We fit out large travel trailers and want our own built-in gas wall oven as a premium option for the galley.
Owners bake on the road, on bottled propane and the vehicle's 12 V battery.

1. Volume: 4,000 a year. It is a premium product: looks and cooking count for more than the last saving.
2. It slides into a cabinet opening 597 mm wide and 515 mm high, in an 18 mm thick front, and stands on the shelf there. We have 600 mm of depth behind the cabinet's face, gas hose included.
3. Burnt gas must leave through our countertop slot, 597 x 48 mm, its rear edge 467 mm behind the cabinet's face. The countertop's surface is 102 mm above the opening, give or take 10 mm.
4. Cavity of at least 55 litres, wall to wall and floor to roof. It must bake at up to 220 °C under thermostat control. A rack must bear a 10 kg dish, also when pulled out.
5. Propane at 2.5 to 3.4 kPa, heat input 2.3 to 3.0 kW over that range. The gas must shut off by itself if the flame dies. Our hose needs a 5/8-18 UNF male 45 degree flare at the rear.
6. No more than 2 A steady at 12 V, with a lamp and a temperature display. A timer for 45 minutes or more.
7. The open door must bear 180 N at its middle. It opens with no more than 50 N at the hand, stays shut under 1 g sideways with no separate locking step, and comes off with hand tools.
8. At full heat, the door's outside stays below 70 °C and cabinet wood below 90 °C.
9. Mass no more than 30 kg; two people carry it in.
10. The maker is a sheet-metal shop that welds and enamels. There is money for two large press tools at most, and assembly is by hand.

---

**Sharing out 515 mm of height**

The opening sets the outside, so I start there. The body is 571 mm wide over its side panels and 513 mm high. From the bottom up, the height goes to 3 mm under the base, 41 mm for floor insulation and burner air, 332 mm of cavity, 60 mm up to a deck, and 77 mm above the deck for controls, gas tubes and a fan. The cavity is 464 x 332 x 413.2 mm, or 63.7 litres before guides, baffle and burner.

The burner can go in a box under the cavity or in the cavity itself. A box needs its own floor and shield out of the same height. I put the burner in the cavity, under a tray that shields it. The price is that the lowest 75 mm are not cooking space.

The sides keep about 52 mm between cavity and casing. That takes 20 mm of glass wool and, outside it, the hinges. Four tubular spacers stand out from the front posts to 596 mm overall, so the wood screws clamp metal against the opening's sides instead of bending the posts.

**A door that is also a shelf**

A side-hinged door can't serve as a shelf, so the door drops. It has three panes, for a cool outside. With its panel, handle and hinge blades it weighs on its pivot with about 16 N m when open. Without springs the cook would lift 16 / 0.382 = 42 N at the handle, the door would fall on its stops, and only a catch could hold it on its seal. So each side gets a four-bar hinge: a blade in the door, an arm, a rocker in the body and a tension spring. The springs carry 14.6 N m of the 16, so the door still stays down by itself. Near the top the linkage reverses the balance, and they hold the door shut with about 4.3 N m. The hollow silicone seal is then squeezed 2 mm of its 13.

With 180 N at the middle of the open door, each hinge takes (180 x 0.196 + 16) / 2 = 25.6 N m. The arm pulls 55.5 mm from the pivot, so it carries 460 N. The rocker bears against the head of a hinge-plate screw, and its pivot pin sees about 1,000 N. Arms and rockers are 2 mm 42CrMo4, hardened; blades and plates are 2 mm S355. The pins are 5 mm and case-hardened: 1,000 / 19.6 = 51 MPa in shear. The rocker bends most at that screw, where 19 mm of its width are left: 460 x 75 / 120 = 288 MPa, or 333 with 220 N on the door. Its hardened steel yields at about 900.

Staying shut on the road is harder. One g sideways on this door asks for 16 N m, and the squeezed seal may push back with up to 6. A latch released from the handle would hold without adding to the pull, but it means moving parts through a hot door. I choose an 80 N magnet, 273 mm from the pivot: 21.8 N m, plus 4.3 from the springs. A magnet weak enough for a 50 N pull would be about 54 N and would leave only 13 N m after the seal. The model that follows still has the strong one. Before release, a latch that snaps shut by itself and is released from the handle must replace it, and pass the 1 g and hand-force tests with the door hot. Still to be worked out are a bolt that keeps the seal squeezed, since the seal can push back with more than the springs' 4.3 N m, and the way from the handle to that bolt through the hot door.

To take the door off, a 4 mm nail parks each rocker. Four M4 screws come out and the door slides off its blades. The screw slots allow 1 mm either way for the width between the hinges.

**Fire, air and the moving countertop**

A 0.85 mm jet at 2.74 kPa passes propane at 54 m/s. With a flow coefficient of 0.84 and 95.7 MJ/m³ that gives 0.567 mm² x 54 x 0.84 x 95.7 = 2.46 kW. It goes with the square root of pressure: 2.35 kW at 2.5 kPa and 2.74 at 3.4. That leaves the pilot 0.26 kW below the limit of 3.0; a 0.88 mm jet would leave it only 0.06. The burner is a bent 18 x 1 stainless tube with 63 ports of 2.5 mm.

Burner air enters under the door through 33 holes of 10 mm in the front frame, 2,590 mm² in all, and rises through the cavity floor. Hot gas rises through slots in the tray and leaves at the top rear by a flue about 198 x 22 mm inside.

A flue bolted to the countertop would have to be cut to suit each cabinet. Instead a stainless sleeve slides on a felt band round the flue. With the countertop 102 mm above the body it overlaps the flue by 35 mm, of which the felt takes 20. The opening is 2 mm higher than the body, so the highest countertop lifts the sleeve by 12 mm, and 3 mm are still to spare. Two M4 x 140 screws pull the vent onto the countertop and still reach through their nuts there. They are only made snug.

Valve, timer and display board sit just above the cavity's mouth, where wool alone would leave them in still, hot air. A 3 W cross-flow fan draws air through the top cover and blows it between deck and hood, out of the 7 mm gap above the door. A thermal switch keeps it running while the deck is over 60 °C.

**Where the press tools go**

At 4,000 a year, most of the sheet suits turret, laser and brake. The casing is 0.6 mm galvanised steel with ribs to stiffen the wide panels. The cavity is 0.8 mm steel, welded and then enamelled.

The two large press tools go where bending can't do the job. One draws the door pan. The other presses four rack guides into the cavity's side wall, and because the guides are symmetrical about mid-length the same pressing serves both sides. Welded wire guides would avoid that tool but add eight pieces to every oven. Six smaller dies make the flat hinge links and plates, the hinge receivers and the vent's repeated brackets.

The rack is welded wire. Its front and rear wires span 453 mm. With 70% of a 10 kg dish on the front one, the stress in 8 mm wire is 68.6 x 453 / 4 / 50.3 = 154 MPa. A 6 mm wire would reach 366 MPa, well over the 235 MPa yield of S235. The 5 mm bars run front to back; a dish that lies on six of them loads each to 16.4 x 402 / 4 / 12.3 = 134 MPa. Toes under the guides meet a lug after 189 mm, so the loaded rack neither tips nor falls out. Pulled out, each side wire sees 34.3 x 220 / 50.3 = 150 MPa.

I buy the gas thermostat with its flame failure device, the pilot, jet, timer, fan, lamp, switches, glass, stone, seal and wool. The gas inlet is a turned brass fitting brazed to its pipe and bracket.

**Order of building**

Cavity, frame, flue and hinge receivers are welded and enamelled first. Then come jet, pilot, lamp and burner; hinges and springs; floor wool, base and blanket; deck, hood and fan; sides and posts; and the control panel as a finished unit. The gas tubes go in from the rear and are tested for leaks before wool covers their joints. Rear panel and top cover close the body. Seal, door, tray, stone and rack follow, and the installer fits the vent.

**Verdicts**

- Opening: met, with 2 mm to spare in height and 0.5 mm a side at the spacers. The cabinet must be true.
- Depth: met if the hose ends in an elbow; 518 mm to the end of the gas thread leaves 82 mm, too little for a straight hose end and its bend. The buyer has yet to say which end the hose has.
- Slot and countertop: met, with a vent channel of 592 x 42 mm in the slot, and over the full 10 mm either way, with 3 mm of sleeve to spare at the highest.
- Cavity: met, 63.7 litres, burner space included.
- Baking: the thermostat covers 175 to 245 °C; heating-up is to be tested. It can't regulate below 175, so I must ask the buyer whether gentler baking is wanted; that would take another thermostat.
- Rack: met, 154 MPa with 70% of the dish on the front wire, as much as 14 kg in the rack's middle gives. The yield is 235 cold and about a quarter less when hot.
- Heat input: to be tested. The main jet gives 2.35 to 2.74 kW by the sum. The pilot's small flame comes on top, and the upper end passes 3.0 if it takes more than 0.26, so both flows are to be measured. Flame cut-off and inlet thread: met.
- Current: lamp, fan and igniter take 15 + 3 + 1 = 19 W, or 1.6 A of the 2. The display is still to be chosen, within the 5 W left; the model has only its bare board and lens. Timer: met, 60 minutes.
- Open door: the hinges bear 180 N, and even 220, with 333 MPa in the rocker against 900; the glass is to be proved by test.
- Hand force: missed. Breaking the magnet's hold takes up to 26.1 / 0.382 = 68 N. The rest of the swing is light.
- Shut at 1 g: to be tested. The steady sum gives 20 N m against 16, but a cautious estimate for a shaken door is 0.85 to 1.2 g, and there is no positive latch.
- Door removal: met.
- Temperatures: to be tested. I estimate 59 °C at the outer glass and 80 to 85 °C in the wood at the vent, which is close.
- Mass: missed, 35 kg. Leaving out the middle pane and the stone would save 3.8 kg and still miss. Question to the buyer, to be answered before release: may it weigh 35 kg in place if stone and door are carried in separately? The stone and the door's panes alone are 7.8 kg, which leaves less than 28 to lift.
- Tooling: met, two large press tools; the six smaller dies and the knob's mould come on top.
- Cost: not costed.

design.py (build123d, millimetres) builds the pieces and their assembly, and ends with product, the parts list, where each made piece names the folder of its shop programs. Its other words: bodies: what moves as one, the first standing still; joins: how the copies of a body hold; joints: a tree, each at 0 in the pose drawn; holds_by: the pair that keeps a setting, or hand, or load; lifts_off: kept on by its weight, or free to be pulled out; flexible: thin and springy; stops: copies that meet at the end of a range; loops: pins that close a linkage; followers: pushed along until they touch; springs: their two ends; cables: drawn only; order: each copy with the way it comes from, and how far; show: about six seconds of the product at work; stands: false if it is held, hung or bolted down; mounted: what a wall, door or bench holds; carries: the load of its use; yearly: how many are made in a year; spec: the ratings, loads, sizes and flows of such a product; turn: leaves its place by turning. Part 1 of 3:

FILE: design.py
from functools import cache
from itertools import pairwise
from math import cos, radians, sin, tan

from build123d import *


SIDES = (-1, 1)
X, Y, Z = Vector(1, 0, 0), Vector(0, 1, 0), Vector(0, 0, 1)
LOW, HIGH = (Align.CENTER, Align.CENTER, Align.MIN), (Align.CENTER, Align.CENTER, Align.MAX)
THIN, SHEET, TRIM, STOUT, LINK, GLASS = 0.6, 0.8, 1, 1.5, 2, 4  # thicknesses
M3_CLEAR, M4_CLEAR, M5_CLEAR = 3.4, 4.5, 5.5  # clearance holes, ISO 273
PILOT, SMALL_PILOT, CLEAR, COLLAR = 2.7, 2.2, 3.9, 0.9  # holes for ST3.5 and ST2.9 sheet-metal screws, and their drawn collars
M3_LOCK, M4_LOCK, M8_LOCK, M12_LOCK = 0.8, 0.9, 0.8, 1  # lock washers, pressed flat

# Body: y = 0 is the face of the front frame, and the cabinet's face lies at CABINET
FRONT, HALF, CABINET = 305, 285, -17  # half widths of front and body
BOTTOM, BASE_Z, DECK_Z, TOP, REAR = 68, 71, 504, 581, 476
FLANGE, SEAM, FRAME_FLANGE, FRAME_SEAM = 15, 8, 20, 11  # flanges, and their screws from the corner
FRAME_HALF, FRAME_TOP, POST_Y, POST_SCREW_X, POST_SCREW_Z = 272, 520, -33, 277.5, 216
POST_Z = (BOTTOM + FRAME_TOP) / 2
FIXINGS, FIXING_D, FIXING_WALL, FIXING_L = [(CABINET + 9, s * 180) for s in SIDES], 10, 2.5, 12  # wood screws, into the middle of the cabinet's 18 thick front
FRAME_SCREW_Z, PAN_SCREW_Y, REAR_SCREW_Z = (77, 215, 480), (60, 400), (100, 320, 550)
DECK_SCREWS, DECK_REAR_X, BASE_SCREW_X = [(s * 120, FRAME_SEAM) for s in SIDES], 190, 180
RIB_L, RIB_W, RIB_H, RIB_PITCH = 360, 10, 2, 110  # three ribs stiffen each wide panel
GRIP_AT, GRIP_L, GRIP_H = (165, 445), 92, 32  # over the centre of mass

# Cavity: 64 L
CAV_X, CAV_Y, CAV_H, MID_Z, LAP = 232, 414, 332, 278, 14
FLOOR_Z, ROOF_Z = MID_Z - CAV_H / 2, MID_Z + CAV_H / 2
WALL_L, WALL_H = CAV_Y - SHEET - 0.6, CAV_H + 2 * LAP - 1
WALL_Y = SHEET + WALL_L / 2
OPEN_W, OPEN_H, OPEN_R = 463, 326, 28
SEAL_W, SEAL_H, SEAL_R, SEAL = 494, 350, 38, 13
SEAL_WALL, STUD_X, STUD_Z = 0.6, (-195, -65, 65, 195), (-128, 0, 128)
SEAL_STUDS = [(s * SEAL_W / 2, z) for s in SIDES for z in STUD_Z] + [(x, s * SEAL_H / 2) for s in SIDES for x in STUD_X]
GUIDE_Z = [168 + 61 * k for k in range(4)]
GUIDE_L, GUIDE_H, GUIDE_D, GUIDE_DRAFT, LUG_W, LUG_H = 350, 20, 8, 30, 26, 11
BAFFLE_Y, WOOL = 35, 20
WOOL_SPLIT, AIR_X, AIR_Y = 182, range(140, 195, 18), range(260, 387, 18)
RACK_X, RACK_FRONT, RIM, BAR, BARS = 226.5, 8, 8, 5, 10  # the rim is stouter, to bear 14 kg when hot
RACK_Z = GUIDE_Z[1] + GUIDE_H / 2 - (CAV_X - RACK_X) * tan(radians(GUIDE_DRAFT)) + RIM / 2 / cos(radians(GUIDE_DRAFT))
RACK_PATH = [(0, CAV_Y - RIM / 2), (-RACK_X, CAV_Y - RIM / 2), (-RACK_X, RACK_FRONT), (RACK_X, RACK_FRONT), (RACK_X, CAV_Y - RIM / 2), (0.05, CAV_Y - RIM / 2)]
RACK_R, BAR_L = 12, CAV_Y - RACK_FRONT
HOOK, HOOK_R, HOOK_X, HOOK_TOE, HOOK_ANGLE, HOOK_DROP = 5, 8, 230, 16, 60, 18
HOOK_PATH = [(s * x, CAV_Y - RIM / 2, RACK_Z - (RIM + HOOK) / 2 + 0.03 - drop) for s in SIDES for x, drop in
             ((HOOK_X - HOOK_TOE - HOOK_DROP / tan(radians(HOOK_ANGLE)), 0), (HOOK_X - HOOK_TOE, HOOK_DROP), (HOOK_X, HOOK_DROP))[::s]]
RACK_OUT = CAV_Y - WALL_Y - (RIM + HOOK + LUG_W) / 2 + (CAV_X - HOOK_X) * tan(radians(GUIDE_DRAFT))
TRAY_X, TRAY_FRONT, TRAY_H = 230.5, 3, 10
TRAY_Z = GUIDE_Z[0] + GUIDE_H / 2 - (CAV_X - TRAY_X) * tan(radians(GUIDE_DRAFT)) + TRAY_H
TRAY_SLOTS = [(x, y) for x in range(-120, 121, 80) for y in range(50, 141, 30)] + [(s * 130, y) for s in SIDES for y in range(170, 231, 30)]
TRAY_TOE, TRAY_OUT = [(192, 5), (205, 34), (221, 34), (228, 30), (228, 28), (221, 24), (221, 5)], 193.8
STONE_W, STONE_L, STONE_T, STONE_Y, STONE_LIFT, STONE_PLAY = 406, 330, 10, 181, 10, 2

# Door: built lying open, about its pivot
PIVOT = Vector(0, -26, 82)
FACE, HEEL, PAN_X, PAN_L, GLASS_L, SPACER = 15, 5, 282, 424, 431, 32
GLASS_Z = FACE - SHEET - SPACER
WINDOW_Y, BOSS_W, BOSS_L, BOSS_H, PANE_W, PANE_L = PIVOT.Z - MID_Z, 470, 330, 3, 452, 312
WINDOW_W, WINDOW_L, WINDOW_R, RAIL_X, RAIL_SCREWS = 420, 280, 12, 238, [(x, -6) for x in (-180, 0, 180)]
SLOT_END, ARM_LEAN = -131, 2
DOOR_PLAY = 1  # each hinge may stand this far off its place in the door
HANDLE_Y, HANDLE_X, HANDLE_T, HANDLE_H, HANDLE_R = -382, 268, 12, 24, 2
HANDLE_TAP, HANDLE_DRILL, WASHER_D = 8.5, 9.7, 16  # each foot stands on a wide washer, so the bow can't rock
BOW_R, BOW_ANGLE, BOW_RUN, FOOT_R, FOOT_L, WASHER = 610, 20, 24, 40, 44, 0.8
CATCH_Y, CATCH_L, CATCH_H, CATCH_OUT = -273, 30, 24, 15
CATCH_Z, CATCH_SCREWS, CATCH_FOOT = PIVOT.Z - CATCH_Y, [(CATCH_Y + s * 9, 0) for s in SIDES], 4
KEEPER_Y = PIVOT.Y + FACE  # the magnet lands on its keeper with the seal squeezed 2 of 13

# Hinge: door, arm, rocker and plate make a four-bar linkage; points are (y, z)
ARM_X, PLAY, BLADE_L = 263, 0.3, 300
BLADE_X, PLATE_X = ARM_X + LINK + PLAY, ARM_X + 2 * (LINK + PLAY)
SLOT_X, SLOT_W = BLADE_X + (LINK - ARM_LEAN) / 2, 3 * LINK + 2 * (PLAY + DOOR_PLAY) + ARM_LEAN
HEEL_SLOT_X, HEEL_SLOT_W, HEEL_SLOT_L = 263, 22, 7
BLADE_FLANGE, BLADE_FLANGE_Y, BLADE_TAP, BLADE_SCREW_Y = 14, -134, 8.5, (-156, -285)
BLADE_R, BLADE_RELIEF = 1.5 * LINK, 7  # inside radius of its bend, and the floor of the bend's relief
HORN_ROOT, HORN_SET = 20, 4  # the horn is set inward, to pass the plate's edge and meet the middle of the switch
BLADE_SCREWS = [(s * (BLADE_X + LINK - BLADE_TAP), y) for s in SIDES for y in BLADE_SCREW_Y]
O, B, A, C = Vector(PIVOT.Y, PIVOT.Z), Vector(-82, 88), Vector(-38, 245), Vector(40, 170)
# Slots in the frame: room inside and outside the arm's inner face, z, height, radius. Arm and rocker lean inward on their pins
FRAME_SLOTS = {"foot and horn": (4, 7.2, BOTTOM, 2 * 91, 0), "arm and rocker": (7, 5, A.Y - 5, 124, 1), "their pin": (7, 8, A.Y + 24, 20, 1)}
ELBOW, ANCHOR, ROCKER_W = Vector(14, 238), Vector(235, 105), 20
TAIL, PARK = C + Vector(45, 0).rotate(Axis.Z, 70), ELBOW + (A - ELBOW) / 3
PIN, EYE, PIN_HEAD, PIN_HEAD_H, PIN_GRIP, PIN_GROOVE, PIN_END, CLIP = 5, 5.2, 9, 1.8, 4.5, 4, 1.5, 0.7
STOP_D, STOP_SEAT = 8.5, 1  # the head of the plate's upper screw stops the rocker, in a seat this deep
STOP_WAY = Z.cross(ELBOW - C).normalized()
STOP = C + (ELBOW - C).normalized() * 34 + STOP_WAY * ((ROCKER_W + STOP_D) / 2 - STOP_SEAT)
PLATE_SCREWS, RECEIVER_L, RECEIVER_T = [STOP, Vector(26.5, 95)], 122, 2.5
RECEIVER_Z = sum(p.Y for p in PLATE_SCREWS) / 2
SWITCH_AT, SWITCH_T, SWITCH_STROKE, SWITCH_SCREWS = Vector(43.5, 124), 10, 5, [(3, -11.1), (13.3, 11.1)]  # the shut door presses it 3.7
SPRING_WIRE, SPRING_D, SPRING_COILS, SPRING_FREE = 3.2, 24, 31, 135  # wound with no initial tension; they carry nine tenths of the open door, and hold it shut
SPRING_L = (ANCHOR - TAIL).length

# Controls
PANEL_H, PANEL_Y, MOUNT_Y, KNOB_X, PUSH = 90, -49, -40, 162, 3
PANEL_Z = FRAME_TOP + PANEL_H / 2
FIELD_W, FIELD_H, FIELD_T, LENS_W, LENS_H = 494, 55, 3, 89, 31
KNOB_Y, KNOB_D, KNOB_CONE, KNOB_L, KNOB_H, KNOB_WALL = PANEL_Y - FIELD_T - PUSH - 1, 43, 13, 47, 24, 2
SPINDLE, SPINDLE_FLAT, SPINDLE_IN, HUB, KNOB_SPRING, UNIT_SCREW, UNIT_TAP = 6, 4.5, 8, 10, 0.3, 14, 8
GAS_TICKS, TIMER_TICKS = (0, 55, 90, 108, 126, 144, 162, 180, 217, 235), range(0, 360, 30)
BOARD_W, BOARD_H, BOARD_T, STANDOFF = 124, 54, 1.6, 5
BOARD_HOLES = [(x, y) for x in (-56, 56) for y in (-21, 21)]
PLUGS = dict(zip(("valve switch", "spark switch", "probe", "lamp", "fan", "thermal switch", "igniter", "door switch", "supply"), range(-44, 45, 11)))
PLUG_Y, PLUG_H, PLUG_PITCH = -20, 7, dict.fromkeys(PLUGS, 2.5) | {"spark switch": 2, "probe": 2, "supply": 3.96}  # JST XH, PH and VH
PANEL_SCREWS = [(FRAME_SEAM, 535), (FRAME_SEAM, TOP - SEAM)]

# Gas train
TUBE, TUBE_WALL, PILOT_TUBE, PILOT_WALL, TUBE_R = 8, 1, 4, 0.8, 20
SOCKET, DROP_Y, STEM, PORT_Y = 6, REAR - 8, 16, 22
INLET_X, MAIN_X, BRANCH_X = -KNOB_X - 24, -KNOB_X, -KNOB_X + 22
INLET, JET, PILOT_AT = Vector(-245, REAR - 7, 545), Vector(-80, CAV_Y, 136), Vector(0, CAV_Y, 154)
INLET_PATH = [(INLET_X, PORT_Y - SOCKET, PANEL_Z), (INLET_X, 90, PANEL_Z), (INLET.X, 200, INLET.Z), (INLET.X, INLET.Y - 2, INLET.Z)]
MAIN_PATH, PILOT_PATH = ([(x, PORT_Y - SOCKET, PANEL_Z), (x, DROP_Y, PANEL_Z), (end.X, DROP_Y, end.Z), (end.X, CAV_Y + STEM - SOCKET, end.Z)]
                         for x, end in ((MAIN_X, JET), (BRANCH_X, PILOT_AT)))
STAY_AT, STAY_SCREWS = Vector((MAIN_X + BRANCH_X) / 2, 400), [(0, -13), (0, -30)]
STAY_HOLES = [(MAIN_X, PANEL_Z, TUBE + 4), (BRANCH_X, PANEL_Z, PILOT_TUBE + 4), (STAY_AT.X, 540, 10)]  # x, z, diameter: both tubes, and the valve's two leads
HEX, FLARE_D, FLARE_PITCH, FLARE_L, FLARE_HEX, SPIGOT, SPIGOT_L = 17, 15.875, 25.4 / 18, 16, 16, 12, 10  # 5/8-18 UNF, SAE 45 degree flare for 3/8 tube
HOLDER_HEX, NOSE, NOSE_L, JET_TAP = 5, 15.6, 8, 7
BURNER, BURNER_WALL, BURNER_R, BURNER_FEED, BURNER_SIDE, BURNER_END, BURNER_Y = 18, 1, 80, 154, 35, 58, CAV_Y - HOLDER_HEX - 1
AIR_HOLE, AIR_AT, PORT, PORT_FROM, PORT_PITCH, PORTS = 11, (16, 31), 2.5, 114, 8, 63
BRIDGE_Y, BRIDGE_SCREW_X, INLET_SCREWS = 271, 112, [(s * 12, -24) for s in SIDES]

# Air, flue and electrics
FLUE_X, FLUE_Z, FLUE_TOP, FLUE_SEAL, COUNTER_Z, VENT_Y, VENT_SCREW_X = 100, 400, TOP - 3, 2, TOP + 102, 426, HALF - 10
FLUE_D = 2 * (VENT_Y - CAV_Y) - SHEET
SLEEVE_X, SLEEVE_Y, SLEEVE_H = FLUE_X + FLUE_SEAL + 2 * THIN, VENT_Y - CAV_Y + FLUE_SEAL + THIN, 143  # outside
VENT_HALF, VENT_WALL, VENT_RIM, VENT_H, VENT_WOOL, TAPE_W, TAPE_T = 296, 21, 36, 20, 6, 12, 3
VENT_TOP = COUNTER_Z + TAPE_T
VENT_Z = VENT_TOP - VENT_H
PARTITION_LEG, PARTITION_HOLES = 14, [(8, y) for y in (-12, 0, 12)]
GRILLE_SCREWS = [(s * (x + u * way), y) for s in SIDES for x, way, holes in ((SLEEVE_X, 1, PARTITION_HOLES[::2]), (VENT_HALF, -1, PARTITION_HOLES[1:2])) for u, y in holes]
INTAKE_X, LOUVRE_L, LOUVRE_W, LOUVRE_H = 200, 100, 8, 5
LOUVRES = [(s * x, y) for s in SIDES for x in (LOUVRE_L / 2 + 1.5, INTAKE_X) for y in (-10, 0, 10)]
DECK_TOP, VENT_BRACKET_H = DECK_Z + THIN, 44  # the long screws and the sleeve follow a countertop that is 10 higher or lower
HOOD_FRONT, HOOD_L, HOOD_ANGLE, HOOD_H = Vector(266, 2), 342, 30, 16
HOOD_SCREWS = [(s * p.X, p.Y) for s in SIDES for p in (HOOD_FRONT + Vector(9, run).rotate(Axis.Z, HOOD_ANGLE) for run in (40, 290))]
FAN_AT, FAN_AXLE, FAN_SCREWS = Vector(0, 299), Vector(0, 28, 28), [(s * 70, 62) for s in SIDES]
IGNITER_AT, IGNITER_SCREWS = Vector(215, 250), [(s * 28, 0) for s in SIDES]
THERMAL_AT, THERMAL_SCREWS = Vector(190, 340), [(s * 12, 0) for s in SIDES]
GROMMETS, CORD_AT, CORD = {"door switch": Vector(266, 300), "lamp": Vector(-198, 452), "spark": Vector(150, 452)}, Vector(245, 545), 6
LAMP_AT, PROBE_AT, BULB_AT = Vector(-165, CAV_Y, 419), Vector(-205, CAV_Y, 426), Vector(-128, CAV_Y, 426)


def fold(plane, path, t, start, end, r=None):
    """Sheet of thickness t on the left of path, bent with an inside radius of r, or else t, from start to end along the third axis."""
    r = r or t
    near = [Vector(p) for p in path]
    ways = [(b - a).normalized() for a, b in pairwise(near)]
    left = [Z.cross(way) for way in ways]
    far = [p + (a + b) * (t / (1 + a.dot(b))) for p, a, b in zip(near, left[:1] + left, left + left[-1:])]
    with BuildPart() as strip:
        with BuildSketch(plane.offset(start * sum(plane.z_dir))) as section:
            Polygon(*near, *reversed(far), align=None)
            for p, q, a, b in zip(near[1:], far[1:], ways, ways[1:]):
                for corner, radius in zip((p, q) if a.cross(b).Z > 0 else (q, p), (r + t, r)):
                    fillet(section.vertices().sort_by_distance(corner)[0], radius)
        extrude(amount=end - start, dir=plane.z_dir * sum(plane.z_dir))
    return strip.part


def channel(half, high):
    return [(-half, high), (-half, 0), (half, 0), (half, high)]


def tray(half, front, back, high, t):
    """A sheet on z = 0 with four flanges turned up."""
    with BuildPart() as pan:
        add(fold(Plane.XZ, channel(half, high), t, front + 2 * t, back - 2 * t))
        add(fold(Plane.YZ, [(front, high), (front, 0), (back, 0), (back, high)], t, 2 * t - half, half - 2 * t))
    return pan.part


def pierce(plane, points, w, h=None, r=0, reach=FRONT * 2):
    """Cuts holes of diameter w, or windows w x h, in the part being built."""
    with BuildSketch(plane) as cut:
        with Locations(*points):
            Circle(w / 2) if h is None else SlotOverall(w, h) if r == h / 2 else RectangleRounded(w, h, r) if r else Rectangle(w, h)
    extrude(cut.sketch, amount=reach, both=True, mode=Mode.SUBTRACT)


def collars(plane, points, side, t=THIN, d=PILOT):
    """Draws screw holes out into collars, on that side of the sheet being built."""
    with BuildSketch(plane) as rings:
        with Locations(*points):
            Circle((d + t) / 2)
    extrude(rings.sketch, amount=side * COLLAR)
    pierce(plane, points, d, reach=2)


def block(x, y, z, mode=Mode.ADD):
    """Adds a box between pairs of coordinates to the part being built."""
    with Locations((x[0], y[0], z[0])):
        Box(x[1] - x[0], y[1] - y[0], z[1] - z[0], align=Align.MIN, mode=mode)


def rod(start, way, d, length, mode=Mode.ADD):
    """Adds a cylinder to the part being built."""
    with Locations(at(start, way)):
        Cylinder(d / 2, length, align=LOW, mode=mode)


def hexagon(start, way, flats, length):
    with BuildSketch(Plane(start, z_dir=way)) as section:
        RegularPolygon(flats / 2, 6, major_radius=False)
    extrude(section.sketch, amount=length)


def raise_form(form, way, t):
    """Presses a form out of the sheet being built: its underside is the same shape, t further back."""
    add(form)
    add(form.moved(Location(way * -t)), mode=Mode.SUBTRACT)


def ribs(plane, middle):
    with BuildPart() as form:
        with BuildSketch(plane):
            with Locations(middle), GridLocations(0, RIB_PITCH, 1, 3):
                SlotOverall(RIB_L + 2 * RIB_H, RIB_W + 2 * RIB_H)
        extrude(amount=RIB_H, taper=45)
    return form.part


def outline(corners):
    """A sketch from corners (u, v, radius)."""
    with BuildSketch() as shape:
        Polygon(*[c[:2] for c in corners], align=None)
        for u, v, radius in corners:
            fillet(shape.vertices().sort_by_distance((u, v))[0], radius)
    return shape.sketch


def bent(path, radius, d, bore=0):
    with BuildPart() as tube:
        with BuildLine() as way:
            FilletPolyline(*[Vector(p) - Vector(path[0]) for p in path], radius=radius)
        with BuildSketch(Plane((0, 0, 0), z_dir=Vector(path[1]) - Vector(path[0]))):
            Circle(d / 2)
            if bore:
                Circle(bore / 2, mode=Mode.SUBTRACT)
        sweep(path=way.wire())
    return tube.part


def at(point, way=Z, across=None):
    return Plane(Vector(point), x_dir=across, z_dir=way).location


def shifted(points, by):
    return [(u + by.X, v + by.Y) for u, v in points]


# ---------------------------------------------------------------- cavity

def make_front_frame():
    with BuildPart() as frame:
        add(fold(Plane.XY, channel(HALF, FRAME_FLANGE), SHEET, BOTTOM, FRAME_TOP))
        block((-FRAME_HALF, FRAME_HALF), (0, SHEET), (DECK_Z - 3, FRAME_TOP), Mode.SUBTRACT)  # cooling air leaves here
        add(fold(Plane.YZ, [(FRAME_FLANGE, DECK_Z), (0, DECK_Z), (0, DECK_Z - LAP)], SHEET, 2 - FRAME_HALF, FRAME_HALF - 2))
        pierce(Plane.XZ, [(0, MID_Z)], OPEN_W, OPEN_H, OPEN_R)
        pierce(Plane.XZ, [(x, BOTTOM + 16) for x in range(-224, 225, 14)], 10)  # air for the burner
        for inside, outside, z, high, r in FRAME_SLOTS.values():
            pierce(Plane.XZ, [(s * (ARM_X + (outside - inside) / 2), z) for s in SIDES], inside + outside, high, r)
        pierce(Plane.XZ, shifted(SEAL_STUDS, Vector(0, MID_Z)), 4)
        collars(Plane.XZ.offset(-SHEET), [(s * POST_SCREW_X, POST_Z + k * POST_SCREW_Z) for s in SIDES for k in SIDES], -1, SHEET)
        collars(Plane.XY.offset(DECK_Z - SHEET), DECK_SCREWS, -1, SHEET)
        for s in SIDES:
            collars(Plane.YZ.offset(s * (HALF - SHEET)), [(FRAME_SEAM, z) for z in FRAME_SCREW_Z], -s, SHEET)
    return frame.part


@cache
def wall_form(inset, margin=0):
    """The inner face of a cavity wall with its guides (inset 0), or its outer face (inset SHEET), as a solid."""
    with BuildPart() as form:
        Box(WALL_L + 2 * margin, WALL_H + 2 * margin, 20, align=HIGH)
        with BuildSketch() as guides:
            with Locations(*[(0, z - MID_Z) for z in GUIDE_Z]):
                top, end, lug = GUIDE_H / 2, GUIDE_L / 2, LUG_W / 2
                add(outline([(-end, top, 7), (-end, -top, 7), (-lug, -top, 3), (-lug, -top - LUG_H, 7), (lug, -top - LUG_H, 7), (lug, -top, 3), (end, -top, 7), (end, top, 7)]))
            if inset:
                offset(amount=-inset * tan(radians(45 - GUIDE_DRAFT / 2)))
        extrude(amount=GUIDE_D, taper=GUIDE_DRAFT)
        fillet(form.edges().group_by(Axis.Z)[-1], 2.4 - inset)
        fillet([e for w in form.faces().filter_by(Plane.XY).sort_by(Axis.Z)[1].inner_wires() for e in w.edges()], 1.6 + inset)
    return form.part.moved(Location((0, 0, -inset)))


def make_cavity_wall():
    with BuildPart() as wall:
        add(wall_form(0))
        add(wall_form(SHEET, 10), mode=Mode.SUBTRACT)
    return wall.part


def make_cavity_roof():
    with BuildPart() as roof:
        add(tray(CAV_X, SHEET, CAV_Y, LAP, SHEET))
        pierce(Plane.XZ, [(x, (SEAL_H - CAV_H) / 2) for x in STUD_X], 6, reach=3)  # for the seal's studs
    return roof.part

def make_cavity_floor():
    with BuildPart() as floor:
        add(make_cavity_roof())
        pierce(Plane.XY, [(s * x, y) for s in SIDES for x in AIR_X for y in AIR_Y], 12)  # air for the burner
        collars(Plane.XY.offset(SHEET), [(s * BRIDGE_SCREW_X, BRIDGE_Y) for s in SIDES], 1, SHEET)
    return floor.part

def make_cavity_back():  # its foot stands on the base, and its tongue is the flue's front wall
    foot, half = BASE_Z + THIN, CAV_X + 2 * SHEET
    with BuildPart() as back:
        add(fold(Plane.XY, [(half, -LAP), (half, SHEET), (-half, SHEET), (-half, -LAP)], SHEET, FLOOR_Z - LAP, ROOF_Z + LAP))
        add(fold(Plane.YZ, [(0, FLOOR_Z), (0, foot), (FRAME_FLANGE, foot)], SHEET, -200, 200))
        block((-FLUE_X, FLUE_X), (0, SHEET), (ROOF_Z, FLUE_TOP))
        pierce(Plane.XZ, [(0, ROOF_Z - 20)], 180, 24, 12)  # flue outlet
        pierce(Plane.XZ, [(JET.X, JET.Z)], 12.4)
        pierce(Plane.XZ, [(p.X, p.Z) for p in (PROBE_AT, BULB_AT, PILOT_AT, PILOT_AT - X * 16, PILOT_AT + X * 16)], 8.4)
        pierce(Plane.XZ, [(LAMP_AT.X, LAMP_AT.Z)], 35.5)
        collars(Plane.XY.offset(foot + SHEET), [(s * BASE_SCREW_X, FRAME_SEAM) for s in SIDES], 1, SHEET)
    return back.part


def make_baffle():
    with BuildPart() as baffle:
        add(fold(Plane.YZ, [(FRAME_FLANGE, 0), (0, 0), (0, -6)], SHEET, -224, 224))
        with BuildSketch(Plane.XZ):
            Polygon((-224, -6), (-214, -25), (214, -25), (224, -6), align=None)
        extrude(amount=-SHEET)
    return baffle.part


def make_flue():
    with BuildPart() as flue:
        add(fold(Plane.XY, [(FLUE_X, 0), (FLUE_X, FLUE_D), (-FLUE_X, FLUE_D), (-FLUE_X, 0)], SHEET, 2 * SHEET, FLUE_TOP - FLUE_Z))
        add(fold(Plane.YZ, [(0, 0), (FLUE_D, 0), (FLUE_D, LAP)], SHEET, 2 * SHEET - FLUE_X, FLUE_X - 2 * SHEET))
    return flue.part


def make_flue_seal():  # wound round the flue's top; the sleeve slides on it and squeezes its 3 to 2
    with BuildPart() as seal:
        add(pane(2 * (FLUE_X + FLUE_SEAL), FLUE_D + SHEET + 2 * FLUE_SEAL, 1, 20))
        pierce(Plane.XY, [(0, 0)], 2 * FLUE_X, FLUE_D + SHEET)
    return seal.part


def seal_form(inset):
    """The seal's outside (inset 0), or its hollow (inset SEAL_WALL), as a solid."""
    wide = SEAL - 2 * inset
    with BuildPart() as form:
        with BuildSketch(Plane.XY.offset(2 * inset)):
            RectangleRounded(SEAL_W + wide, SEAL_H + wide, SEAL_R + wide / 2)
            RectangleRounded(SEAL_W - wide, SEAL_H - wide, SEAL_R - wide / 2, mode=Mode.SUBTRACT)
        extrude(amount=SEAL - 3 * inset)
        fillet(form.edges().group_by(Axis.Z)[-1], 5 - inset)
    return form.part


def make_door_seal():  # hollow, so that the door's springs can squeeze it
    with BuildPart() as seal:
        add(seal_form(0))
        add(seal_form(SEAL_WALL), mode=Mode.SUBTRACT)
        rod((0, -SEAL_H / 2, 4), -Y, 2, SEAL, Mode.SUBTRACT)  # it breathes here
        with Locations(*SEAL_STUDS):
            Cylinder(1.95, SHEET, align=HIGH)
            with Locations((0, 0, -SHEET)):
                Cone(1.4, 2.6, 4, align=HIGH)
    return seal.part


def make_blanket():
    half, top = CAV_X + SHEET, ROOF_Z + LAP - BASE_Z - THIN
    with BuildPart() as wool:
        block((-half - WOOL, half + WOOL), (FRAME_FLANGE + 2, CAV_Y), (0, top + WOOL))
        fillet(wool.edges().filter_by(Axis.Y).group_by(Axis.Z)[-1], WOOL)
        block((-half, half), (0, CAV_Y), (0, top), Mode.SUBTRACT)
        block((-half - SHEET, half + SHEET), (CAV_Y - LAP, CAV_Y), (0, top), Mode.SUBTRACT)
    return wool.part


def make_rear_wool():
    with BuildPart() as wool:
        block((-CAV_X, CAV_X), (0, WOOL), (WOOL_SPLIT, ROOF_Z + LAP))
        block((-FLUE_X, FLUE_X), (0, WOOL), (FLUE_Z, TOP), Mode.SUBTRACT)
        pierce(Plane.XZ, [(p.X, p.Z) for p in (PROBE_AT, BULB_AT)], 24)
        pierce(Plane.XZ, [(LAMP_AT.X, LAMP_AT.Z)], 46)
    return wool.part


def make_joint_wool():  # goes on once the gas joints are tight and tested
    with BuildPart() as wool:
        block((-CAV_X, CAV_X), (0, WOOL), (BASE_Z + THIN + SHEET, WOOL_SPLIT))
        for p, half in ((JET, 14), (PILOT_AT, 28)):
            block((p.X - half, p.X + half), (0, WOOL), (p.Z - 14, WOOL_SPLIT), Mode.SUBTRACT)
        pierce(Plane.XZ, [(s * BASE_SCREW_X, BASE_Z + 4) for s in SIDES], 24)
    return wool.part


def make_floor_wool():  # shields the base and the cabinet's shelf; the burner's air passes under it
    with BuildPart() as wool:
        block((2 - CAV_X, CAV_X - 2), (8, CAV_Y - 2), (-WOOL, 0))
        pierce(Plane.XY, [(s * (AIR_X[0] + AIR_X[-1]) / 2, (AIR_Y[0] + AIR_Y[-1]) / 2) for s in SIDES], AIR_X[-1] - AIR_X[0] + 16, AIR_Y[-1] - AIR_Y[0] + 16, 8)
        pierce(Plane.XY, [(s * BRIDGE_SCREW_X, BRIDGE_Y) for s in SIDES], 10)
    return wool.part


# ---------------------------------------------------------------- rack and tray

def make_rack_rim():
    return bent(RACK_PATH, RACK_R, RIM)


def make_rack_hook():  # its toes run under the guides and meet their lugs, so the rack can't tip or fall out
    return bent(HOOK_PATH, HOOK_R, HOOK)


def make_rack_bar():
    with BuildPart() as bar:
        rod((0, 0, 0), Y, BAR, BAR_L)
    return bar.part


def make_tray():  # built upside down; it shields the burner, so no slot lies over a flame or an air hole
    with BuildPart() as sheet:
        add(tray(TRAY_X, TRAY_FRONT, CAV_Y, TRAY_H, SHEET))
        pierce(Plane.XY, TRAY_SLOTS, 60, 12, 6)  # for the hot gas
        with BuildSketch(Plane.XZ.offset(-CAV_Y)):  # toes, like the rack's
            add(outline([(x, z, 1) for x, z in TRAY_TOE]))
            mirror(about=Plane.YZ)
        extrude(amount=SHEET, dir=-Y)
    return sheet.part


def make_stone_rail():
    half, top = STONE_L / 2, STONE_LIFT + STONE_T + 1
    end = half + STONE_PLAY + SHEET
    with BuildPart() as rail:
        add(fold(Plane.XZ, [(-26, 0), (-13, 0), (-13, STONE_LIFT - SHEET), (SHEET, STONE_LIFT - SHEET), (SHEET, top)], SHEET, 3 - half, half - 3))
        add(fold(Plane.XY, [(-10, -end), (SHEET, -end), (SHEET, end), (-10, end)], SHEET, STONE_LIFT + 3, top))  # end tabs
    return rail.part


def make_stone():
    with BuildPart() as stone:
        Box(STONE_W, STONE_L, STONE_T, align=LOW)
        fillet(stone.edges().filter_by(Axis.Z), 3)
    return stone.part


# ---------------------------------------------------------------- door

@cache
def door_form(inset, depth):
    """The outside of the door panel (inset 0) or its inside (inset SHEET), as a solid."""
    with BuildPart() as form:
        with BuildSketch(Plane.XY.offset(FACE - inset)):
            with Locations((0, (HEEL - PAN_L) / 2)):
                RectangleRounded(2 * (PAN_X - inset), PAN_L + HEEL - 2 * inset, 10 - inset)
        extrude(amount=-depth)
        fillet(form.edges().group_by(Axis.Z)[-1], 4 - inset)
        shrink = inset * tan(radians(20))
        with BuildSketch(Plane.XY.offset(FACE - inset)):
            with Locations((0, WINDOW_Y)):
                RectangleRounded(BOSS_W - 2 * shrink, BOSS_L - 2 * shrink, OPEN_R - shrink)
        extrude(amount=BOSS_H, taper=50)
        fillet(form.edges().group_by(Axis.Z)[-1], 2.4 - inset)
        fillet(form.faces().filter_by(Plane.XY).sort_by(Axis.Z)[1].inner_wires()[0].edges(), 1.6 + inset)
    return form.part


def make_door_panel():
    with BuildPart() as panel:
        add(door_form(0, SPACER))
        add(door_form(SHEET, SPACER), mode=Mode.SUBTRACT)
        pierce(Plane.XY, [(0, WINDOW_Y)], WINDOW_W, WINDOW_L, WINDOW_R)
        pierce(Plane.XY, [(s * SLOT_X, (SLOT_END + HEEL - 4) / 2) for s in SIDES], SLOT_W, HEEL - 4 - SLOT_END, 1)
        pierce(Plane.XZ.offset(-HEEL), [(s * HEEL_SLOT_X, 0) for s in SIDES], HEEL_SLOT_W, 2 * SPACER, reach=HEEL_SLOT_L)  # the blades slide in here
        pierce(Plane.XY, BLADE_SCREWS, M4_CLEAR + 2 * DOOR_PLAY, M4_CLEAR, 2)  # they take up the width between the hinges
        pierce(Plane.XY, [(s * HANDLE_X, HANDLE_Y) for s in SIDES], M4_CLEAR)
        pierce(Plane.XZ, RAIL_SCREWS, CLEAR, reach=2 * HEEL)
        pierce(Plane.YZ.offset(PAN_X), CATCH_SCREWS, M4_CLEAR, reach=2)
    return panel.part


def make_door_catch():  # its magnet keeps the door shut on the road
    with BuildPart() as catch:
        block((0, CATCH_OUT), (CATCH_Y - CATCH_L / 2, CATCH_Y + CATCH_L / 2), (FACE - CATCH_H, FACE))
        fillet(catch.edges().group_by(Axis.X)[-1], 0.8)
        pierce(Plane.YZ, CATCH_SCREWS, M4_CLEAR)
        pierce(Plane.YZ.offset(CATCH_OUT), CATCH_SCREWS, 8.5, reach=CATCH_OUT - CATCH_FOOT)
    return catch.part


def pane(w, length, r, t=GLASS):
    with BuildPart() as glass:
        with BuildSketch():
            RectangleRounded(w, length, r)
        extrude(amount=t)
    return glass.part


def make_outer_glass():
    with BuildPart() as glass:
        add(Pos(0, (HEEL - GLASS_L) / 2, -GLASS) * pane(2 * FRONT, GLASS_L + HEEL, 2))
        pierce(Plane.XY, [(s * HANDLE_X, HANDLE_Y) for s in SIDES], 6)
    return glass.part


def make_inner_pane():
    return pane(PANE_W, PANE_L, 20)


def make_middle_pane():
    return pane(PANE_W, PANE_L - 12, 6)


def make_pane_rail():
    return fold(Plane.XZ, [(-24, 0), (0, 0), (0, FACE - 2 * SHEET), (14, FACE - 2 * SHEET)], SHEET, -140, 140)


def make_glass_rail():
    with BuildPart() as rail:
        add(fold(Plane.YZ, [(-34, 0), (0, 0), (0, 20)], SHEET, -240, 240))
        collars(Plane.XZ.offset(SHEET), shifted(RAIL_SCREWS, Vector(0, -GLASS_Z)), 1, SHEET)
    return rail.part


BOW_HALF = FOOT_L + (FOOT_R + BOW_R) * sin(radians(BOW_ANGLE)) + BOW_RUN * cos(radians(BOW_ANGLE))


def make_handle():
    with BuildPart() as handle:
        with BuildLine(Plane.XZ) as way:
            last = Line((-BOW_HALF, -HANDLE_T / 2), (FOOT_L - BOW_HALF, -HANDLE_T / 2))
            for radius, angle, run in ((FOOT_R, -BOW_ANGLE, BOW_RUN), (BOW_R, 2 * BOW_ANGLE, BOW_RUN), (FOOT_R, -BOW_ANGLE, FOOT_L)):
                arc = JernArc(last @ 1, last % 1, radius, angle)
                last = Line(arc @ 1, arc @ 1 + (arc % 1) * run)
        with BuildSketch(Plane.YZ.offset(-BOW_HALF)):
            with Locations((0, -HANDLE_T / 2)):
                RectangleRounded(HANDLE_H, HANDLE_T, HANDLE_R)
        sweep(path=way.wire())
        with Locations(*[(s * HANDLE_X, 0) for s in SIDES]):  # M4
            Cylinder(2, HANDLE_TAP, align=HIGH, mode=Mode.SUBTRACT)
            Cylinder(1.65, HANDLE_DRILL, align=HIGH, mode=Mode.SUBTRACT)
    return handle.part


# ---------------------------------------------------------------- hinge

def link(corners, eyes, origin):
    """A flat link from x = 0 to LINK, its corners measured from the eye at origin."""
    with BuildPart() as flat:
        with BuildSketch(Plane.YZ):
            add(outline(corners))
        extrude(amount=LINK, dir=X)
        pierce(Plane.YZ, [p - origin for p in eyes], EYE)
    return flat.part


def make_hinge_arm():
    return link([(8, -8, 7), (8, 18, 30), (1, 66, 20), (15, 93, 1), (28, 93, 3), (38, 109, 1.2), (34, 111, 1.2), (28, 102, 1.5), (22, 106, 1.5),
                 (56, 160, 9), (25, 180, 6), (17, 168, 6), (36, 155, 3), (-14, 70, 20), (-15, -8, 7)], [B, A], B)


def make_hinge_blade(tapped=True):  # the door lies on its flange, and two screws hold it there
    top, root, bend = FACE - SHEET, Plane.XY.offset(HORN_ROOT), Axis((LINK + BLADE_R, 0, HORN_ROOT), Y)
    with BuildPart() as blade:
        add(link([(7.5, -8, 7), (7.5, 8, 7), (-14, 12, 3), (-15, 41, 2), (-24, 41, 2), (-22, 47, 1), (-30, 52, 8), (-36, 68, 3), (-43, 68, 3), (-42, 14, 3),
                  (BLADE_FLANGE_Y + 5, 14, 2), (BLADE_FLANGE_Y + 5, BLADE_RELIEF, 2.5), (-BLADE_L, BLADE_RELIEF, 1), (-BLADE_L, -2, 3), (-170, -16.5, 20), (-24, -16.5, 10)], [O, B], O))
        horn = split(bisect_by=root, mode=Mode.PRIVATE)
        split(bisect_by=root, keep=Keep.BOTTOM)
        revolve(blade.faces().sort_by(Axis.Z)[-1], bend, HORN_SET)
        add(horn.rotate(bend, HORN_SET))
        add(fold(Plane.XZ, [(BLADE_FLANGE, top), (0, top), (0, 0)], LINK, -BLADE_L, BLADE_FLANGE_Y, BLADE_R))
        fillet(blade.edges().filter_by(Axis.X).sort_by_distance((LINK / 2, BLADE_FLANGE_Y, BLADE_RELIEF))[0], 2)
        if tapped:
            pierce(Plane.XY, [(BLADE_TAP, y) for y in BLADE_SCREW_Y], 4)  # M4
    return blade.part


def make_right_hinge_blade(tapped=True):  # its horn works the lamp switch
    return make_hinge_blade(tapped).mirror(Plane.YZ.offset(LINK / 2))


def make_rocker():  # its nose reaches out of the frame to the arm
    with BuildPart() as rocker:
        with BuildSketch(Plane.YZ):
            for a, b, width in ((C, ELBOW, ROCKER_W), (ELBOW, A, 16), (C, TAIL, 14)):
                SlotCenterPoint((a + b) / 2 - C, b - C, width)
            Circle(13)
        extrude(amount=LINK)
        fillet(rocker.edges().filter_by(Axis.X).filter_by(lambda e: e.is_interior), 5)
        pierce(Plane.YZ, [p - C for p in (C, A, TAIL)], EYE)
        pierce(Plane.YZ, [PARK - C], 4.2)  # a 4 mm nail in here parks the open hinge against the frame, to take the door off
        pierce(Plane.YZ, [STOP + STOP_WAY * 0.5 - C], STOP_D + 1)  # seat for the stop
    return rocker.part


def make_hinge_plate():
    with BuildPart() as plate:
        add(link([(-7.5, -7.5, 7), (272, -7.5, 6), (272, 32, 8), (254, 32, 6), (252, 11, 3), (231, 17, 10), (102, 64, 10), (78, 82, 10), (78, 106, 10),
                  (60, 146, 6), (27.5, 146, 2), (27.5, 13, 2), (-7.5, 7, 7)], [O, C, ANCHOR, *PLATE_SCREWS], O))
        pierce(Plane.YZ, shifted(SWITCH_SCREWS, SWITCH_AT - O), M3_CLEAR)
    return plate.part


def make_hinge_receiver():  # welded to the frame; the side panel's screws above and below it take the door's moment
    wide = HALF - SHEET - PLATE_X - LINK
    with BuildPart() as receiver:
        add(fold(Plane.XY, [(0, 35), (0, SHEET), (wide, SHEET), (wide, FRAME_FLANGE)], RECEIVER_T, -RECEIVER_L / 2, RECEIVER_L / 2))
        pierce(Plane.YZ, [(p.X, s * (p.Y - RECEIVER_Z)) for p in PLATE_SCREWS for s in SIDES], M5_CLEAR, reach=RECEIVER_T)  # fits either side
    return receiver.part


PIN_L = PIN_GRIP + CLIP + 0.05 + PIN_END


def make_hinge_pin():
    with BuildPart() as pin:
        Cylinder(PIN_HEAD / 2, PIN_HEAD_H, align=LOW)
        fillet(pin.edges().filter_by(GeomType.CIRCLE), 0.3)
        Cylinder(PIN / 2, PIN_L, align=HIGH)
        chamfer(pin.edges().group_by(Axis.Z)[0], 0.3)
        with BuildSketch(Plane.XY.offset(-PIN_GRIP)):
            Circle(PIN)
            Circle(PIN_GROOVE / 2, mode=Mode.SUBTRACT)
        extrude(amount=-CLIP - 0.05, mode=Mode.SUBTRACT)
    return pin.part


def make_door_spring():
    return sleeve(SPRING_D, SPRING_D - 2 * SPRING_WIRE, SPRING_L)


# ---------------------------------------------------------------- front and controls

def make_left_upright():
    half, x = FRAME_TOP - POST_Z, FRONT - HALF - TRIM
    with BuildPart() as upright:
        add(fold(Plane.XY, [(x, CABINET), (x, POST_Y + TRIM), (TRIM, POST_Y + TRIM), (TRIM, 0), (FRAME_HALF - HALF, 0)], TRIM, -half, half))
        pierce(Plane.XZ, [(POST_SCREW_X - HALF, s * POST_SCREW_Z) for s in SIDES], CLEAR)
        pierce(Plane.YZ, FIXINGS, M4_CLEAR)
    return upright.part


def make_fixing_spacer():  # reaches the side of the 597 opening, so that the wood screw clamps it
    return sleeve(FIXING_D, FIXING_D - 2 * FIXING_WALL, FIXING_L)


def make_right_upright():  # notched for the door's catch
    z, half = CATCH_Z - POST_Z, CATCH_L / 2 + 3
    with BuildPart() as upright:
        add(make_left_upright())
        block((-TRIM, PAN_X + CATCH_OUT + 2 - HALF), (POST_Y, KEEPER_Y + LINK), (z - half, z + half), Mode.SUBTRACT)
    return upright.part


def make_catch_keeper():  # its tongue lies in the upright's notch, so the magnet's whole face lands on it
    x = PAN_X - HALF - TRIM
    with BuildPart() as keeper:
        block((0, x + CATCH_OUT + DOOR_PLAY), (0, LINK), (-CATCH_L, CATCH_L))
        block((x - DOOR_PLAY, 0), (0, LINK), (-CATCH_L / 2 - 2, CATCH_L / 2 + 2))
        fillet(keeper.edges().filter_by(Axis.Y).filter_by(lambda e: not e.is_interior), 1)
    return keeper.part


def make_fascia():
    with BuildPart() as fascia:
        add(tray(FRONT, -PANEL_H / 2, PANEL_H / 2, CABINET - PANEL_Y, SHEET))
        pierce(Plane.XY, [(0, 0)], LENS_W - 12, LENS_H - 10, 2)
        pierce(Plane.XY, [(s * KNOB_X, 0) for s in SIDES], 46, 13, 6.5)  # for spindle and screws
    return fascia.part

def make_control_plate():  # its lower flange laps over the hood, so the cooling air can only leave above the door
    half, deep, lip = PANEL_H / 2 - SHEET, CABINET - MOUNT_Y - 1, LAP - MOUNT_Y
    with BuildPart() as plate:
        add(fold(Plane.YZ, [(deep, half), (0, half), (0, -half), (lip, -half)], TRIM, 10 - HALF, HALF - 10))
        add(fold(Plane.XY, channel(HALF, FRAME_FLANGE - MOUNT_Y), TRIM, -38, TOP - PANEL_Z - 2))
        pierce(Plane.XZ, [(0, 0)], 96, 46, 3)
        pierce(Plane.XZ, [(s * KNOB_X, 0) for s in SIDES], 10)
        pierce(Plane.XZ, [(s * KNOB_X + k * UNIT_SCREW, 0) for s in SIDES for k in SIDES], M4_CLEAR)
        pierce(Plane.XZ, BOARD_HOLES, 4.2)
        for s in SIDES:
            collars(Plane.YZ.offset(s * (HALF - TRIM)), shifted(PANEL_SCREWS, Vector(-MOUNT_Y, -PANEL_Z)), -s, TRIM)
    return plate.part


def make_control_glass():
    with BuildPart() as glass:
        add(pane(FIELD_W, FIELD_H, 5, FIELD_T))
        pierce(Plane.XY, [(0, 0)], LENS_W, LENS_H, 1.5)
        pierce(Plane.XY, [(s * KNOB_X, 0) for s in SIDES], 2 * UNIT_SCREW + 9, 9, 4.5)  # the units' screws are reached behind the knobs
        with BuildSketch(Plane.XY.offset(FIELD_T)):  # etched ticks of the two dials
            with Locations(*[Pos(s * KNOB_X, 0) * Rot(Z=angle) * Pos(0, 24.5) for s, ticks in zip(SIDES, (GAS_TICKS, TIMER_TICKS)) for angle in ticks]):
                Rectangle(0.6, 3)
        extrude(amount=-0.2, mode=Mode.SUBTRACT)
    return glass.part


def make_display_lens():
    return pane(LENS_W - 2, LENS_H - 2, 1, FIELD_T)


def knob_form(inset):
    """The knob's outside (inset 0), or the room behind it (inset KNOB_WALL), as a solid."""
    end, rim = KNOB_L / 2 - inset, KNOB_D / 2 - inset
    with BuildPart() as form:
        with BuildSketch():
            add(outline([(inset - 6, -end, 3.6 - inset), (6 - inset, -end, 3.6 - inset), (4.5 - inset, end, 3.6 - inset), (inset - 4.5, end, 3.6 - inset)]))
        extrude(amount=KNOB_H + 1, taper=2.5)
        with Locations(Location((0, 0, KNOB_H - 120), (0, 90, 0))):
            Cylinder(120 - inset, KNOB_D, rotation=(0, 0, 90), mode=Mode.INTERSECT)  # arched grip
        with BuildSketch(Plane.XZ):
            Polygon((0, 0), (rim, 0), (rim - 0.1, 3 - inset * 0.6), (2, KNOB_CONE - inset * 1.1), (0, KNOB_CONE - inset * 1.1), align=None)
        revolve(axis=Axis.Z)
    return form.part


def spindle_section(grow):
    with BuildSketch() as section:
        Circle(SPINDLE / 2 + grow)
        split(bisect_by=Plane.XZ.offset(SPINDLE / 2 - SPINDLE_FLAT - grow))
    return section.sketch


def make_knob():
    with BuildPart() as knob:
        add(knob_form(0))
        add(knob_form(KNOB_WALL), mode=Mode.SUBTRACT)
        add(knob_form(KNOB_WALL / 2) & Solid.make_cone(HUB / 2, HUB / 2 + 0.4, KNOB_H))  # hub
        with Locations((0, -0.6, 0)):
            Cone(2, 1.7, KNOB_H - KNOB_WALL, align=LOW, mode=Mode.SUBTRACT)
        extrude(spindle_section(KNOB_SPRING), amount=SPINDLE_IN, mode=Mode.SUBTRACT)  # for the D-shaft and its spring
    return knob.part


def make_knob_spring():
    flat, skin = SPINDLE_FLAT - SPINDLE / 2, SPINDLE / 2 + KNOB_SPRING
    with BuildPart() as spring:
        extrude(spindle_section(KNOB_SPRING), amount=SPINDLE_IN)
        block((-skin - 0.35, skin + 0.35), (-0.8, 0.8), (2, 4))  # barbs, which bite into the hub
        extrude(spindle_section(0), amount=SPINDLE_IN, mode=Mode.SUBTRACT)
        block((-1.5, 1.5), (flat - 0.4, flat), (3, 6))  # leaf, which presses on the flat
        block((-0.5, 0.5), (-SPINDLE, 0), (0, SPINDLE_IN), Mode.SUBTRACT)
    return spring.part


def make_display_board():
    with BuildPart() as board:
        add(pane(BOARD_W, BOARD_H, 2, BOARD_T))
        pierce(Plane.XY, BOARD_HOLES, 3.2)
    return board.part


# ---------------------------------------------------------------- gas train

@cache
def burner_path():
    with BuildLine() as way:
        last = Line((0, 0), (0, -BURNER_FEED))
        for angle, run in ((180, BURNER_SIDE), (90, BURNER_END)):
            arc = JernArc(last @ 1, last % 1, BURNER_R, angle)
            last = Line(arc @ 1, arc @ 1 + (arc % 1) * run)
    return way.wire()


def burner_ports():
    return [burner_path() @ ((PORT_FROM + k * PORT_PITCH) / burner_path().length) for k in range(PORTS)]


def make_burner():
    with BuildPart() as burner:
        with BuildSketch(Plane.XZ):
            Circle(BURNER / 2)
            Circle(BURNER / 2 - BURNER_WALL, mode=Mode.SUBTRACT)
        sweep(path=burner_path())
        pierce(Plane.YZ, [(-y, 0) for y in AIR_AT], AIR_HOLE, reach=BURNER)  # primary air
        pierce(Plane.XY.offset(BURNER / 2), burner_ports(), PORT, reach=3)
    return burner.part


def make_burner_cap():
    with BuildPart() as cap:
        Cylinder(BURNER / 2, TRIM, align=LOW)
    return cap.part


def make_burner_bridge():
    top, leg, end = JET.Z - BURNER / 2 - FLOOR_Z - TRIM, BRIDGE_SCREW_X - 10, BRIDGE_SCREW_X + 8
    with BuildPart() as bridge:
        add(fold(Plane.XZ, [(-end, 0), (-leg, 0), (-leg, top), (leg, top), (leg, 0), (end, 0)], TRIM, -12, 12))
        pierce(Plane.XY, [(s * BRIDGE_SCREW_X, 0) for s in SIDES], CLEAR)
    return bridge.part


def turned(profile, hex_from, hex_length):
    """A fitting turned from hexagon bar: profile is (radius, z), and the hexagon stays where it isn't turned away."""
    with BuildPart() as fitting:
        with BuildSketch(Plane.XZ):
            Polygon(*profile, align=None)
        revolve(axis=Axis.Z)
        with BuildSketch(Plane.XY.offset(hex_from)):
            Circle(HEX)
            RegularPolygon(HEX / 2, 6, major_radius=False, mode=Mode.SUBTRACT)
        extrude(amount=hex_length, mode=Mode.SUBTRACT)
    return fitting.part


HOLDER_BORE, STEM_D, STEM_NECK, RELIEF, CONE_D, CONE_ANGLE = 5.25, 12, 10.4, 2, 9.5, 60
FLARE_BORE, FLARE_TIP, FLARE_NECK, FLARE_RELIEF, FLARE_SOCKET = 7, 8, 13.6, 3, 8


def make_jet_holder():  # M12 x 1 and a cone for the tube's olive, M6 x 0.75 for the jet
    tip, socket, nose, neck, r = -HOLDER_HEX - NOSE_L, TUBE / 2 + 0.05, NOSE / 2, STEM_NECK / 2, STEM_D / 2
    outside = [(nose - 0.6, tip), (nose, tip + 0.6), (nose, -HOLDER_HEX), (10, -HOLDER_HEX), (10, 0), (neck, 0), (neck, RELIEF), (r, RELIEF), (r, STEM - 0.7), (r - 0.7, STEM)]
    inside = [(CONE_D / 2, STEM), (socket, STEM - (CONE_D / 2 - socket) / tan(radians(CONE_ANGLE / 2))), (socket, STEM - SOCKET),
              (HOLDER_BORE / 2, STEM - SOCKET), (HOLDER_BORE / 2, tip + JET_TAP), (3, tip + JET_TAP), (3, tip)]
    return turned(outside + inside, -HOLDER_HEX, HOLDER_HEX)


def make_inlet_fitting():  # its hexagon stands out of the rear panel, for a second spanner
    tip, socket, floor, neck, r = FLARE_HEX + FLARE_L, TUBE / 2 + 0.05, FLARE_SOCKET - SPIGOT_L, FLARE_NECK / 2, FLARE_D / 2
    outside = [(SPIGOT / 2 - 0.5, -SPIGOT_L), (SPIGOT / 2, 0.5 - SPIGOT_L), (SPIGOT / 2, 0), (10, 0), (10, FLARE_HEX), (neck, FLARE_HEX),
               (neck, FLARE_HEX + FLARE_RELIEF), (r, FLARE_HEX + FLARE_RELIEF), (r, tip + FLARE_TIP / 2 - r), (FLARE_TIP / 2, tip)]
    inside = [(FLARE_BORE / 2, tip), (FLARE_BORE / 2, floor), (socket, floor), (socket, -SPIGOT_L)]
    return turned(outside + inside, 0, FLARE_HEX)


def make_inlet_bracket():
    high = INLET.Z - DECK_TOP
    with BuildPart() as bracket:
        add(fold(Plane.YZ, [(-34, 0), (0, 0), (0, high + 14)], STOUT, -20, 20))
        pierce(Plane.XZ, [(0, high)], SPIGOT + 0.2)
        pierce(Plane.XY, INLET_SCREWS, CLEAR)
    return bracket.part


def make_tube_stay():  # holds both gas tubes in grommets near their elbows, against the road's shaking
    with BuildPart() as stay:
        add(fold(Plane.YZ, [(-38, 0), (0, 0), (0, PANEL_Z + 11 - DECK_TOP)], THIN, -20, 20))
        for x, z, d in STAY_HOLES:
            pierce(Plane.XZ, [(x - STAY_AT.X, z - DECK_TOP)], d)
        pierce(Plane.XZ, [(20, STAY_HOLES[2][1] - DECK_TOP)], 40, 3)  # the sealed capillary and the thermocouple's lead are laid in from the side
        pierce(Plane.XY, STAY_SCREWS, CLEAR)
    return stay.part


def make_inlet_pipe():
    return bent(INLET_PATH, TUBE_R, TUBE, TUBE - 2 * TUBE_WALL)


def make_main_tube():
    return bent(MAIN_PATH, TUBE_R, TUBE, TUBE - 2 * TUBE_WALL)


def make_pilot_tube():
    return bent(PILOT_PATH, TUBE_R, PILOT_TUBE, PILOT_TUBE - 2 * PILOT_WALL)


# ---------------------------------------------------------------- casing and vent

def make_base():
    with BuildPart() as base:
        add(fold(Plane.XZ, channel(HALF, FLANGE), THIN, FRAME_FLANGE + 2, REAR - 6))
        add(fold(Plane.YZ, [(SHEET, 7), (SHEET, 0), (2 * FRAME_FLANGE, 0)], THIN, -255, 255))
        raise_form(ribs(Plane.XY.offset(THIN), (0, CAV_Y / 2)), Z, THIN)
        for s in SIDES:
            collars(Plane.YZ.offset(s * (HALF - THIN)), [(y, SEAM) for y in PAN_SCREW_Y], -s)
        pierce(Plane.XY, [(s * BASE_SCREW_X, CAV_Y + FRAME_SEAM) for s in SIDES], CLEAR)
    return base.part


DECK_UNITS = {"hood": HOOD_SCREWS, "fan": shifted(FAN_SCREWS, FAN_AT), "igniter": shifted(IGNITER_SCREWS, IGNITER_AT), "inlet": shifted(INLET_SCREWS, INLET),
              "stay": shifted(STAY_SCREWS, STAY_AT)}


def make_deck():  # its rear flanges are screwed to the rear panel, and a lip stiffens the edge of its notch
    left, right, edge = -180, FLUE_X + 10, CAV_Y - 6
    with BuildPart() as deck:
        add(fold(Plane.XZ, [(HALF, -FLANGE), (HALF, THIN), (-HALF, THIN), (-HALF, -FLANGE)], THIN, FRAME_FLANGE + 2, REAR - 6))
        block((2 - FRAME_HALF, FRAME_HALF - 2), (2, 2 * FRAME_FLANGE), (0, THIN))
        add(fold(Plane.YZ, [(REAR, -FLANGE), (REAR, THIN), (edge, THIN)], THIN, FLANGE + 2 - HALF, HALF - FLANGE - 2))
        block((left, right), (edge - 2, REAR), (-FLANGE, THIN), Mode.SUBTRACT)  # for flue and tubes
        add(fold(Plane.YZ, [(edge, -FLANGE), (edge, THIN), (edge - LAP, THIN)], THIN, left + 2, right - 2))
        raise_form(ribs(Plane(Vector(), X, -Z), (0, -CAV_Y / 2)), -Z, THIN)
        collars(Plane.XZ.offset(THIN - REAR), [(s * DECK_REAR_X, -SEAM) for s in SIDES], 1)
        collars(Plane.XY, [p for points in DECK_UNITS.values() for p in points], -1)
        collars(Plane.XY, shifted(THERMAL_SCREWS, THERMAL_AT), -1, d=SMALL_PILOT)
        pierce(Plane.XY, DECK_SCREWS, CLEAR)
        pierce(Plane.XY, GROMMETS.values(), 10)
        for s in SIDES:
            collars(Plane.YZ.offset(s * (HALF - THIN)), [(y, -SEAM) for y in PAN_SCREW_Y], -s)
    return deck.part


def make_hood():
    side = Pos(HOOD_FRONT) * Rot(Z=HOOD_ANGLE)
    near, far = ((side * Pos(-3, run)).position for run in (0, HOOD_L))
    with BuildPart() as hood:
        add(side * fold(Plane.XZ, [(-4, HOOD_H - THIN), (0, HOOD_H - THIN), (0, 0), (17, 0)], THIN, 0, HOOD_L))
        mirror(about=Plane.YZ)
        with BuildSketch(Plane.XY.offset(HOOD_H - THIN)):
            Polygon((-near.X, near.Y), near, far, (-far.X, far.Y), align=None)
        extrude(amount=THIN)
        pierce(Plane.XY, HOOD_SCREWS, CLEAR)
    return hood.part


SIDE_SCREWS = [(FRAME_SEAM, z) for z in FRAME_SCREW_Z] + [(y, z) for y in PAN_SCREW_Y for z in (BASE_Z + SEAM, DECK_Z - SEAM)]
